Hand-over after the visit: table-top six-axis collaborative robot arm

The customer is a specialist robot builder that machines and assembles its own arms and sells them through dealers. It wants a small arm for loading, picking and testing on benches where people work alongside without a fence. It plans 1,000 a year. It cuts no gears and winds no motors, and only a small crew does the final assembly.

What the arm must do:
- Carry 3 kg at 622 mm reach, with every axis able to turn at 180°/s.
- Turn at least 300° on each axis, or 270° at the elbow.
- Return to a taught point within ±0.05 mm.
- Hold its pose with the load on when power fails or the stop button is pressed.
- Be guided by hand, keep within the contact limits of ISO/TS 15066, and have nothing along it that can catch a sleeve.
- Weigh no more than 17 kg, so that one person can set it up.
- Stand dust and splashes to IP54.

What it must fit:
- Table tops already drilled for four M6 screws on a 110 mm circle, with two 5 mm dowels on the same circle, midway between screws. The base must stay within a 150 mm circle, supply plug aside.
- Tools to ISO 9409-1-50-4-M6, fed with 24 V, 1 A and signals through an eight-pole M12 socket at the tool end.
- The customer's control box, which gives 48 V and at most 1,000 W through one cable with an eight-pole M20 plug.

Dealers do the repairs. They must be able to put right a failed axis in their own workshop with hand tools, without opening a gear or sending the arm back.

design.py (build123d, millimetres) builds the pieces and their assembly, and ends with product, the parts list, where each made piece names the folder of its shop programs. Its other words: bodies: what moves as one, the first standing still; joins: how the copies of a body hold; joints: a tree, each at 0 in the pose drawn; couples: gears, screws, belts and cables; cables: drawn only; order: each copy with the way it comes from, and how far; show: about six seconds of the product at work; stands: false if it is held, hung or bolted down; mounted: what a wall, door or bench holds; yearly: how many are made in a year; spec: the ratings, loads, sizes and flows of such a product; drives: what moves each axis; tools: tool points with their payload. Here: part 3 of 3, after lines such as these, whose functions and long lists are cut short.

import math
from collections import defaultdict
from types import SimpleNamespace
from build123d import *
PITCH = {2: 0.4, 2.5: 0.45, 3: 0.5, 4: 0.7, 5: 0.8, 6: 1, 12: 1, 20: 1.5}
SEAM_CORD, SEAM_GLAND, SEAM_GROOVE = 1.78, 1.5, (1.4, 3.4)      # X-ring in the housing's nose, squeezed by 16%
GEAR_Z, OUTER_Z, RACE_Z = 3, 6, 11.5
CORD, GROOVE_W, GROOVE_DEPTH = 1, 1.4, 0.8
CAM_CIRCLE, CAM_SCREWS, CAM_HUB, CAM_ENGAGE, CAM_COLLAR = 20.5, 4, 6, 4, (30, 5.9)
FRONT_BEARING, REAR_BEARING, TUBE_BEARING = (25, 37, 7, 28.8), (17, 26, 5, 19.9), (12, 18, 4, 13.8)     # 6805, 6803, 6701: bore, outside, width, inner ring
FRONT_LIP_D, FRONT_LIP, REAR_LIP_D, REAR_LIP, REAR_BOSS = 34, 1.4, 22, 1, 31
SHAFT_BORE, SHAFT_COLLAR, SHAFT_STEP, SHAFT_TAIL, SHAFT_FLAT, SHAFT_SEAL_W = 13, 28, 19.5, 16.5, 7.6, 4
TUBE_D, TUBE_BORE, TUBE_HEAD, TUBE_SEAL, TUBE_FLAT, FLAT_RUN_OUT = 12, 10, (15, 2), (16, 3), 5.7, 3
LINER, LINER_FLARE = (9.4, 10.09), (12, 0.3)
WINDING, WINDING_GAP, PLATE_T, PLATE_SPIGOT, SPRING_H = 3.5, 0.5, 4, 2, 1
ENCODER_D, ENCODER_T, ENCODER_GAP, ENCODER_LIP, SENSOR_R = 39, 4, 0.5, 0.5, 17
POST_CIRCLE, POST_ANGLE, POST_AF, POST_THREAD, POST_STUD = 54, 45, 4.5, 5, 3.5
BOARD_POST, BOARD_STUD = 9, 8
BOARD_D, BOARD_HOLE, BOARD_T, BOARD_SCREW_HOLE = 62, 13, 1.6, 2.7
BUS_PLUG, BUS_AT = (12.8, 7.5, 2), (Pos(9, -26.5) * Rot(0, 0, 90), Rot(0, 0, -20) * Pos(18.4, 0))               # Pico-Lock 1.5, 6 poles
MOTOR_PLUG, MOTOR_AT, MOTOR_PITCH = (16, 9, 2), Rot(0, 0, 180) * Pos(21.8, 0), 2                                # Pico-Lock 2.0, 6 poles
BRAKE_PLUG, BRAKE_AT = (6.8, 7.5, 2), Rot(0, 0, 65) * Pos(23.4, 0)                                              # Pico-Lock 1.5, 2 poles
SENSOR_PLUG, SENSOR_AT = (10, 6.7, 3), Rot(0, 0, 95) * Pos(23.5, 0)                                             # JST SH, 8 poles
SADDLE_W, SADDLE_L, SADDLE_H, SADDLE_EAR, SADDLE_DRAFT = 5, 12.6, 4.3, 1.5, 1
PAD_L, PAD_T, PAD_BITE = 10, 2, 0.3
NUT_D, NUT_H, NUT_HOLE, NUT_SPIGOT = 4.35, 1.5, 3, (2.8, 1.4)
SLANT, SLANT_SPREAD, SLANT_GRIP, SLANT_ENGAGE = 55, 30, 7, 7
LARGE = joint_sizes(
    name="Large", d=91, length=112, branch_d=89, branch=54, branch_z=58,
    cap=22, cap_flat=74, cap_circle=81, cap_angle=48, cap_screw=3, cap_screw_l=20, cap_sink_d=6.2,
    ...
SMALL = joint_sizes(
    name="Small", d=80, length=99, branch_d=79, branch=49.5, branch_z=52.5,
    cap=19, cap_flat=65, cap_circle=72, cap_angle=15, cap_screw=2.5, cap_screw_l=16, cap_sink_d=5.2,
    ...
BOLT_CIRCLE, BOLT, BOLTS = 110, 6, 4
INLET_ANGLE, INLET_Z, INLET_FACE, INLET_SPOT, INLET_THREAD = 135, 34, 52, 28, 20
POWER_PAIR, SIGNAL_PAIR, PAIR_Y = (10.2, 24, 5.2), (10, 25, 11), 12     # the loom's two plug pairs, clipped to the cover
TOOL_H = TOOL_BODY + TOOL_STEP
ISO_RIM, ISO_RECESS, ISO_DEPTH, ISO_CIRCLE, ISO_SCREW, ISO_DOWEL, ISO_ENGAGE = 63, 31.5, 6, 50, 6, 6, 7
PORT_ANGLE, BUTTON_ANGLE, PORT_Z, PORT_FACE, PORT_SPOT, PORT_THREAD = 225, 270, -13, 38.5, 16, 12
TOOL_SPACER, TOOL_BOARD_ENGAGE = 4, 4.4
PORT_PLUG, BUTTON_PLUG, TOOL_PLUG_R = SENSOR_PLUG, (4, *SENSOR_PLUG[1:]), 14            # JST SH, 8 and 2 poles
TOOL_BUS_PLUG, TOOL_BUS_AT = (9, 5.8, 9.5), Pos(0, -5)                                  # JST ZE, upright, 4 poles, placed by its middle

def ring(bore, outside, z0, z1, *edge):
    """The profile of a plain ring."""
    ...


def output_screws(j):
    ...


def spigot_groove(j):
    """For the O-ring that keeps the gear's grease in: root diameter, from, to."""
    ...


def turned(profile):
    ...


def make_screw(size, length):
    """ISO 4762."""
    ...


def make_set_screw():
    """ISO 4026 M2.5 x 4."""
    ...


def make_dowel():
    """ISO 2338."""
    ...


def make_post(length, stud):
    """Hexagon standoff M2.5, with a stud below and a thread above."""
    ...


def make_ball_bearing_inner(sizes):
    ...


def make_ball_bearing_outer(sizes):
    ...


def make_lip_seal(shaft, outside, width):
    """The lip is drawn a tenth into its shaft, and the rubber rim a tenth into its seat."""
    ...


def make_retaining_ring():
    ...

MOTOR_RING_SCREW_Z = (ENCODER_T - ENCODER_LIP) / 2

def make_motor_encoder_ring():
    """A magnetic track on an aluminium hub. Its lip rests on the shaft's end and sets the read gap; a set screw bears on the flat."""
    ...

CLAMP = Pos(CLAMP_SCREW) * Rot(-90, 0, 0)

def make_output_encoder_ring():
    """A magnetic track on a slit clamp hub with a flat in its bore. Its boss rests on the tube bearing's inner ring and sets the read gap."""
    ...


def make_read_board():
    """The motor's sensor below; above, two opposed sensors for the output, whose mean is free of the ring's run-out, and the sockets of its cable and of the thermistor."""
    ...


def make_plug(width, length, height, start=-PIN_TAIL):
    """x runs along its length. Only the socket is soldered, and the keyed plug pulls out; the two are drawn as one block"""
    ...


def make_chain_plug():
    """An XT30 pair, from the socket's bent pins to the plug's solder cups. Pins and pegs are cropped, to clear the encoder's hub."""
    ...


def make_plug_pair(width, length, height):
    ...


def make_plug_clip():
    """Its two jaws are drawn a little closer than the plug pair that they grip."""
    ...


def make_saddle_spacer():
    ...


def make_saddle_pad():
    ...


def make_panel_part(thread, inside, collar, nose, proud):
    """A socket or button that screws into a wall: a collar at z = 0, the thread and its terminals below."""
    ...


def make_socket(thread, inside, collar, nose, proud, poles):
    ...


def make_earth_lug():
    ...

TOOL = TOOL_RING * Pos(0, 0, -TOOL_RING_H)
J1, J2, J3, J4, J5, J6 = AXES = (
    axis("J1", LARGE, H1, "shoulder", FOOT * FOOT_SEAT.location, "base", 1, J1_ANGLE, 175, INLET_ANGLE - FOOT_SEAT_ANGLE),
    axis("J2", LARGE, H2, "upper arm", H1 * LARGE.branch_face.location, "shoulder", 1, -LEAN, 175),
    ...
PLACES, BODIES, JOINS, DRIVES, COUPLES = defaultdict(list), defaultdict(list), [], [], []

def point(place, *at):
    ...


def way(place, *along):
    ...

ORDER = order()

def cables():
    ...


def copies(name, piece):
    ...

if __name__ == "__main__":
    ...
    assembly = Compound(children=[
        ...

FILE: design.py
        *copies("Rear bearing outer", make_ball_bearing_outer(REAR_BEARING)),  # Rear bearing outer
        *copies("Tube bearing inner", make_ball_bearing_inner(TUBE_BEARING)),  # Tube bearing inner
        *copies("Tube bearing outer", make_ball_bearing_outer(TUBE_BEARING)),  # Tube bearing outer
        *copies("Retaining ring", make_retaining_ring()),  # Retaining ring
        *copies("Wave spring", turned(ring(REAR_LIP_D, REAR_BEARING[1] - 0.8, 0, SPRING_H))),  # Wave spring
        *copies("Shaft seal", make_lip_seal(CAM_COLLAR[0], FRONT_BEARING[1], SHAFT_SEAL_W)),  # Shaft seal
        *copies("Tube seal", make_lip_seal(TUBE_D, *TUBE_SEAL)),  # Tube seal
        *copies("Motor encoder ring", make_motor_encoder_ring()),  # Motor encoder ring
        *copies("Output encoder ring", make_output_encoder_ring()),  # Output encoder ring
        *copies("Read board", make_read_board()),  # Read board
        *copies("Board post", make_post(BOARD_POST, BOARD_STUD)),  # Board post
        *copies("Board spacer", turned(ring(BOARD_SCREW_HOLE, 5, 0, TOOL_SPACER))),  # Board spacer
        *copies("Saddle spacer", make_saddle_spacer()),  # Saddle spacer
        *copies("Saddle pad", make_saddle_pad()),  # Saddle pad
        *copies("Chain plug", make_chain_plug()),  # Chain plug
        *copies("Bus plug", make_plug(*BUS_PLUG)),  # Bus plug
        *copies("Motor plug", make_plug(*MOTOR_PLUG)),  # Motor plug
        *copies("Brake plug", make_plug(*BRAKE_PLUG)),  # Brake plug
        *copies("Encoder plug", make_plug(*SENSOR_PLUG)),  # Encoder plug
        *copies("Tool bus plug", make_plug_pair(*TOOL_BUS_PLUG)),  # Tool bus plug
        *copies("Port plug", make_plug(*PORT_PLUG)),  # Port plug
        *copies("Button plug", make_plug(*BUTTON_PLUG)),  # Button plug
        *copies("Power plug pair", make_plug_pair(*POWER_PAIR)),  # Power plug pair
        *copies("Signal plug pair", make_plug_pair(*SIGNAL_PAIR)),  # Signal plug pair
        *copies("Plug clip", make_plug_clip()),  # Plug clip
        *copies("Inlet socket", make_socket(INLET_THREAD, 12, 25, 20, 14, 8)),  # Inlet socket
        *copies("Tool port", make_socket(PORT_THREAD, 6, 15, 13, 10, 8)),  # Tool port
        *copies("Guide button", make_panel_part(PORT_THREAD, 6, 15, 9, 3.5)),  # Guide button
        *copies("Earth lug", make_earth_lug()),  # Earth lug
        *copies("Dowel 3x8", make_dowel()),  # Dowel 3x8
        *copies("Set screw", make_set_screw()),  # Set screw
        *copies("Slanted screw", make_screw(4, SLANT_GRIP + SLANT_ENGAGE)),  # Slanted screw
        *copies("Screw M2x4", make_screw(2, 4)),  # Screw M2x4
        *copies("Screw M2x8", make_screw(2, 8)),  # Screw M2x8
        *copies("Screw M2x10", make_screw(2, 10)),  # Screw M2x10
        *copies("Screw M2.5x5", make_screw(2.5, 5)),  # Screw M2.5x5
        *copies("Screw M2.5x10", make_screw(2.5, 10)),  # Screw M2.5x10
        *copies("Screw M2.5x12", make_screw(2.5, 12)),  # Screw M2.5x12
        *copies("Screw M2.5x16", make_screw(2.5, 16)),  # Screw M2.5x16
        *copies("Screw M3x8", make_screw(3, 8)),  # Screw M3x8
        *copies("Screw M3x14", make_screw(3, 14)),  # Screw M3x14
        *copies("Screw M3x20", make_screw(3, 20)),  # Screw M3x20
        *copies("Screw M3x30", make_screw(3, 30)),  # Screw M3x30
        *copies("Screw M3x40", make_screw(3, 40)),  # Screw M3x40
        *copies("Screw M3x50", make_screw(3, 50)),  # Screw M3x50
        *copies("Screw M4x12", make_screw(4, 12)),  # Screw M4x12
        *copies("Screw M4x14", make_screw(4, 14)),  # Screw M4x14
        *copies("Screw M6x14", make_screw(6, 14)),  # Screw M6x14
    ])


# ================================================================ the product
WHITE, ORANGE = "white paint", "#dc4618 plastic"


def made(name, material, finish):
    return {name: {"folder": name.lower().replace(" ", "_"), "material": material, "finish": finish}}


def bought(name, sold_as, material, finish, grams=None, **more):
    return {name: {"bought": sold_as, "material": material, "finish": finish, **({"grams": grams} if grams else {}), **more}}


def thread(male, d, start, end):
    return {"male": male, "d": d, "pitch": PITCH[d], "from": start, "to": end}


def post(name, length, stud):
    return bought(name, f"hexagon standoff M2.5 x {length:g}, male-female, stud {stud}", "brass C360", "brass",
                  threads=[thread(True, 2.5, [0, 0, 0], [0, 0, -stud]), thread(False, 2.5, [0, 0, length], [0, 0, length - POST_THREAD])])


def sized_pieces(j, gear, motor, brake, grams):
    n, steel = j.name, "bearing steel 100Cr6"
    output = [thread(False, j.output_screw, [x, y, GEAR_Z], [x, y, GEAR_Z + j.output_engage + 1.5]) for x, y in output_screws(j)]
    return {
        **made(f"{n} cap", "PC-ABS", ORANGE), **made(f"{n} gasket", "silicone", "#d24216 rubber"),
        **made(f"{n} output flange", "aluminium 7075-T6", "#3c3c40 anodised aluminium"), **made(f"{n} cable tube", "steel C45", "blackened steel"),
        **made(f"{n} motor carrier", "aluminium 6061-T6", "aluminium"), **made(f"{n} motor shaft", "steel C45", "blackened steel"),
        **made(f"{n} rear plate", "aluminium 6061-T6", "aluminium"),
        **bought(f"{n} main bearing inner", gear, steel, "steel", grams[0], threads=output), **bought(f"{n} main bearing outer", gear, steel, "steel", grams[1]),
        **bought(f"{n} flexspline", gear, "alloy steel 42CrMo4", "steel", grams[2]), **bought(f"{n} circular spline", gear, "ductile iron", "blackened steel", grams[3]),
        **bought(f"{n} wave generator", gear, steel, "steel", grams[4]),
        **bought(f"{n} stator", motor, "copper", "copper", grams[5]), **bought(f"{n} rotor", motor, "steel C45", "nickel", grams[6]),
        **bought(f"{n} brake", brake, "steel C45", "zinc steel", grams[7]), **bought(f"{n} brake disc", brake, "steel C45", "blackened steel", 10),
        **bought(f"{n} seam seal", f"X-ring seal, cord {SEAM_CORD}, for a {j.flange_d} mm shaft, NBR", "rubber NBR", "black rubber"),
        **bought(f"{n} cable liner", f"PTFE sleeve, bore {LINER[0]}, wall 0.35, one end flared", "PTFE", "white plastic"),
        f"{n} O-ring": {"bought": f"ORING {spigot_groove(j)[0]:g}x{CORD}", "material": "rubber NBR"},
        **post(f"{n} post", j.post, POST_STUD)}


PIECES = {
    **made("Foot", "aluminium 6061-T6", WHITE), **made("Foot cover", "aluminium 5052-H32", "aluminium"),
    **made("Shoulder housing", "aluminium A356", WHITE), **made("Elbow housing", "aluminium A356", WHITE),
    **made("Forearm housing", "aluminium A356", WHITE), **made("Wrist housing", "aluminium A356", WHITE), **made("Elbow", "aluminium A356", WHITE),
    **made("Upper arm tube", "aluminium 6061-T6", WHITE), **made("Forearm tube", "aluminium 6061-T6", WHITE),
    **made("Tool ring", "aluminium 6061-T6", "#a0a0a2 anodised aluminium"), **made("Tool flange", "aluminium 6061-T6", "#a0a0a2 anodised aluminium"),
    **made("Encoder bridge", "aluminium 6061-T6", "aluminium"), **made("Drive board", "FR4", "green plastic"), **made("Tool board", "FR4", "green plastic"),
    **made("Loom bush", "silicone", "black rubber"), **made("Loom saddle", "PA6-GF30", "black plastic"),
    # Through its gear a brake holds 84 or 20 N m, where the arm asks 57 or 6 at full reach. In a stop the gear's losses add: 112 or 27 N m, under the gears' peaks.
    **sized_pieces(LARGE, "strain wave gear unit with sealed heavy crossed roller bearing, size 20, 120:1, hollow, 64 N m average, 113 N m peak, 135 N m tilting",
                   "frameless servo motor 60 x 20, 48 V 300 W, 0.8 N m, 1.8 N m peak, with thermistor",
                   "spring-applied disc brake 48 V 7 W, 0.7 N m", (195, 152, 45, 220, 93, 290, 65, 120)),
    **sized_pieces(SMALL, "strain wave gear unit with sealed crossed roller bearing, size 14, 100:1, hollow, 11 N m average, 28 N m peak, 41 N m tilting",
                   "frameless servo motor 50 x 13, 48 V 82 W, 0.26 N m, 0.78 N m peak, with thermistor",
                   "spring-applied disc brake 48 V 5 W, 0.2 N m", (80, 85, 18, 102, 38, 140, 21, 95)),
    # both with shields that don't touch (ZZ), and of C3 clearance; only their inner rings are pressed
    **{f"{end} bearing {part}": {"bought": f"BEARING {number}"} for end, number in (("Front", 6805), ("Rear", 6803)) for part in ("inner", "outer")},
    **bought("Tube bearing inner", "ball bearing 6701-ZZ, 12 x 18 x 4", "bearing steel 100Cr6", "steel", 1.5),
    **bought("Tube bearing outer", "ball bearing 6701-ZZ, 12 x 18 x 4", "bearing steel 100Cr6", "steel", 1.6),
    **bought("Retaining ring", "circlip without lugs for a 37 mm bore, 1.5 thick", "spring steel", "blackened steel", flexible=True),
    # it preloads both ball bearings; drawn as a flat ring of its fitted height
    **bought("Wave spring", "wave spring washer for a 26 mm bearing, free height 2.5 mm, 100 N", "spring steel", "blackened steel"),
    **bought("Shaft seal", "low-friction rotary shaft lip seal without spring, 30 x 37 x 4, NBR", "rubber NBR", "black rubber"),
    **bought("Tube seal", "low-friction rotary shaft lip seal without spring, 12 x 16 x 3, NBR", "rubber NBR", "black rubber"),
    **bought("Motor encoder ring", "magnetic encoder ring 39 mm, 17 bit, on a hub", "aluminium 6061-T6", "#4a4a50 paint", 12,
             threads=[thread(False, 2.5, [ENCODER_D / 2, 0, MOTOR_RING_SCREW_Z], [SHAFT_TAIL / 2, 0, MOTOR_RING_SCREW_Z])]),
    **bought("Output encoder ring", "absolute magnetic encoder ring 39 mm, 19 bit, on a clamp hub", "aluminium 6061-T6", "#4a4a50 paint", 9,
             threads=[thread(False, 2, point(CLAMP, 0, 0, -4), point(CLAMP, 0, 0, -10))]),
    **bought("Read board", "dual encoder read board 5 V 0.8 W, 17 and 19 bit, SPI, with a socket for the thermistor", "FR4", "green plastic", 9),
    **post("Board post", BOARD_POST, BOARD_STUD), **bought("Board spacer", f"nylon spacer M2.5 x {TOOL_SPACER}", "PA6", "white plastic"),
    **bought("Saddle spacer", "surface-mount steel spacer WA-SMSI 9774015243, tapped M2, 1.5 high", "mild steel S235", "tin", threads=[thread(False, 2, [0, 0, NUT_H], [0, 0, -NUT_SPIGOT[1]])]),
    **bought("Saddle pad", f"self-adhesive rubber pad {PAD_L} x {SADDLE_W} x {PAD_T}, 60 Shore A", "silicone", "black rubber"),
    **bought("Chain plug", "angled board socket XT30PW-M with keyed plug XT30U-F, 2 poles, 5 mm pitch, 20 A", "PA6", "yellow plastic", 2.5),
    **bought("Bus plug", "angled board socket with solder nails and latching plug, Pico-Lock, 6 poles, 1.5 mm pitch, 3 A", "PA6", "black plastic"),
    **bought("Tool bus plug", "upright through-hole board socket with peg and latching plug, JST ZE, 4 poles, 1.5 mm pitch, 2 A", "PA6", "white plastic"),
    **bought("Motor plug", "angled board socket with solder nails and latching plug, Pico-Lock, 6 poles, 2 mm pitch, 6.5 A a pole, 12 A a phase", "PA6", "black plastic"),
    **bought("Brake plug", "angled board socket with solder nails and latching plug, Pico-Lock, 2 poles, 1.5 mm pitch, 3 A", "PA6", "black plastic"),
    **bought("Encoder plug", "angled board socket with solder nails and plug, JST SH, 8 poles, 1 mm pitch, 1 A", "PA6", "white plastic"),
    **bought("Port plug", "angled board socket with solder nails and plug, JST SH, 8 poles, 1 mm pitch, 1 A", "PA6", "white plastic"),
    **bought("Button plug", "angled board socket with solder nails and plug, JST SH, 2 poles, 1 mm pitch, 1 A", "PA6", "white plastic"),
    **bought("Power plug pair", "keyed in-line plug pair XT30U, 2 poles, 20 A", "PA6", "yellow plastic", 2.5),
    **bought("Signal plug pair", "latching in-line plug pair, Micro-Fit, 6 poles, 3 mm pitch, 5 A", "PA6", "black plastic", 2.5),
    **bought("Plug clip", "self-adhesive nylon clip for 10 mm", "PA6", "white plastic", flexible=True),

    **bought("Inlet socket", "panel socket M20, 2 power poles 25 A, 5 signal poles 5 A and earth, with leads, IP67", "brass C360", "nickel", 45,
             threads=[thread(True, INLET_THREAD, [0, 0, 0], [0, 0, -12])]),
    **bought("Tool port", "panel socket M12 A-coded, 8 poles, 2 A, IP67", "brass C360", "nickel", 12, threads=[thread(True, PORT_THREAD, [0, 0, 0], [0, 0, -6])]),
    **bought("Guide button", "push button 12 mm, 24 V 0.1 A, IP67", "stainless steel 304", "stainless steel", 7, threads=[thread(True, PORT_THREAD, [0, 0, 0], [0, 0, -6])]),
    **bought("Earth lug", "ring terminal M3, 2.5 mm2", "copper", "tin"),
    "Dowel 3x8": {"bought": "ISO2338 3x8"},
    "Set screw": {"bought": "ISO4026 M2.5x4", "finish": "blackened steel"},
    "Slanted screw": {"bought": f"ISO4762 M4x{SLANT_GRIP + SLANT_ENGAGE}", "finish": "blackened steel"},
    **{name: {"bought": name.replace("Screw", "ISO4762"), "finish": "blackened steel"} for name in PLACES if name.startswith("Screw")}}


def hinges(a):
    on, moves = (a.link_body, a.case_body)[::a.sense]
    line = {"type": "hinge", "at": point(a.case, 0, 0, a.j.branch_z), "axis": way(a.case, 0, 0, 1)}
    return [{"name": a.name, "on": on, "moves": moves, "range": a.range, **line}, {"name": a.rotor, "on": a.case_body, "moves": a.rotor, **line}]


product = {
    "name": "Six-axis collaborative robot arm, 3 kg",
    "yearly": 1000,
    "pieces": PIECES,
    "bodies": dict(BODIES),
    "joins": JOINS,
    "joints": [hinge for a in AXES for hinge in hinges(a)],
    "couples": COUPLES,
    # At full speed the two lip seals and the shielded bearings take 0.035 N m of each motor, and the seam seal 0.7 N m of the output.
    # So through the gear at 75% the motors give 68 and 16 N m; rated torque stays within what the gears bear on average (64 and 11).
    # The drive board limits the peak to what the gear bears.
    "drives": DRIVES,
    "tools": [{"on": "Tool flange-1", "at": point(TOOL, 0, 0, -TOOL_H), "payload_kg": 3}],
    # Rails. The control box (1,000 W) gives four 48 V feeds, each behind its own fuse, with one return. They run from the inlet socket through the foot's plug pairs, then from board to board.
    #   Motor bus, 20 A: red and black 2.5 mm2 ETFE wire (150 C), J1 to J6; only the bridges hang on it, and all their parts bear 100 V.
    #     The box's braking resistor stays on the arm's side of the contactors.
    #   CONTROL, 2 A, always on: a core of the blue cable (4 x 0.25 mm2). Behind a 0.5 A fuse each drive board makes 5 V 0.3 A and 3.3 V 0.1 A from it,
    #     for read board, processor and CAN. Behind a 1 A fuse the tool board makes 24 V 1 A for the tool port.
    #   SAFE, 2 A, the first stop channel: the orange 0.25 mm2 wire, outside the blue cable, and in every plug a 0 V pole away from CONTROL.
    #     Behind a 0.5 A fuse on each drive board it alone feeds the brake coil and the gate driver's 12 V.
    #   PERMIT, 0.1 A, the second stop channel: a core of the blue cable, on the pole farthest from SAFE. It alone holds a switch in each brake's return shut.
    #     From J6 to the tool board that core is the 0 V return instead.
    #   Earth: green 2.5 mm2 wire from the inlet socket to its own screw in the foot.
    # Each joint
    #   Motor: three-phase bridge on its drive board, 12 A peak, with a four-terminal shunt in each leg; two yellow wires a phase to the motor plug.
    #   Thermistor: white pair to the read board, and through its cable to an ADC input.
    #   Brake: from SAFE through two low-side switches in series, PERMIT's and the processor's, with a clamp that lets it close fast; black pair to the brake plug.
    #   Read board, for motor and output encoder: SPI input of the processor; grey cable to the encoder plug.
    #   Commands: CAN FD on the blue cable's twisted pair; the tool board ends the bus.
    # Tool end: tool port (24 V, 0 V, two inputs, two outputs, analogue in and out) and hand-guiding button, grey leads to the tool board.
    # The stop button and its two contactors are in the control box. They cut the motor bus, SAFE and PERMIT: the gates lose their supply, and PERMIT's switch sends
    #   each coil's current through its fast clamp. Either channel alone closes the brakes, whatever the processors do and whatever a turning motor feeds back.
    #   Before each start the box drops one channel at a time and every processor reports what it sees, so a short that bridges one is found.
    # To free a person, the box's hold-to-run release key, backed by a battery, feeds CONTROL, SAFE and PERMIT alone: the chosen joint's brake opens with the motor bus dead.
    "cables": cables(),
    "order": ORDER,
    "show": [{"move": {"J2": 45, "J3": 10, "J4": 55, "J5": 5}, "seconds": 1.2},
             {"move": {"J2": 20, "J3": -10, "J4": 10}, "seconds": 0.8},
             {"move": {"J1": 100, "J5": -55, "J6": -180}, "seconds": 1.5},
             {"move": {"J2": 55, "J3": -10, "J4": 45, "J5": 5}, "seconds": 1},
             {"move": {"J1": 0, "J2": 0, "J3": 0, "J4": 0, "J5": 0, "J6": 0}, "seconds": 1.5}],
    "stands": False,
    "mounted": ["Foot-1"],
    "spec": {"grams": 15500, "volts": 48, "watts": 1000, "ip": 54, "mates": [["Foot-1", f"PCD {BOLT_CIRCLE}"], ["Tool flange-1", f"PCD {ISO_CIRCLE}"]]},
}
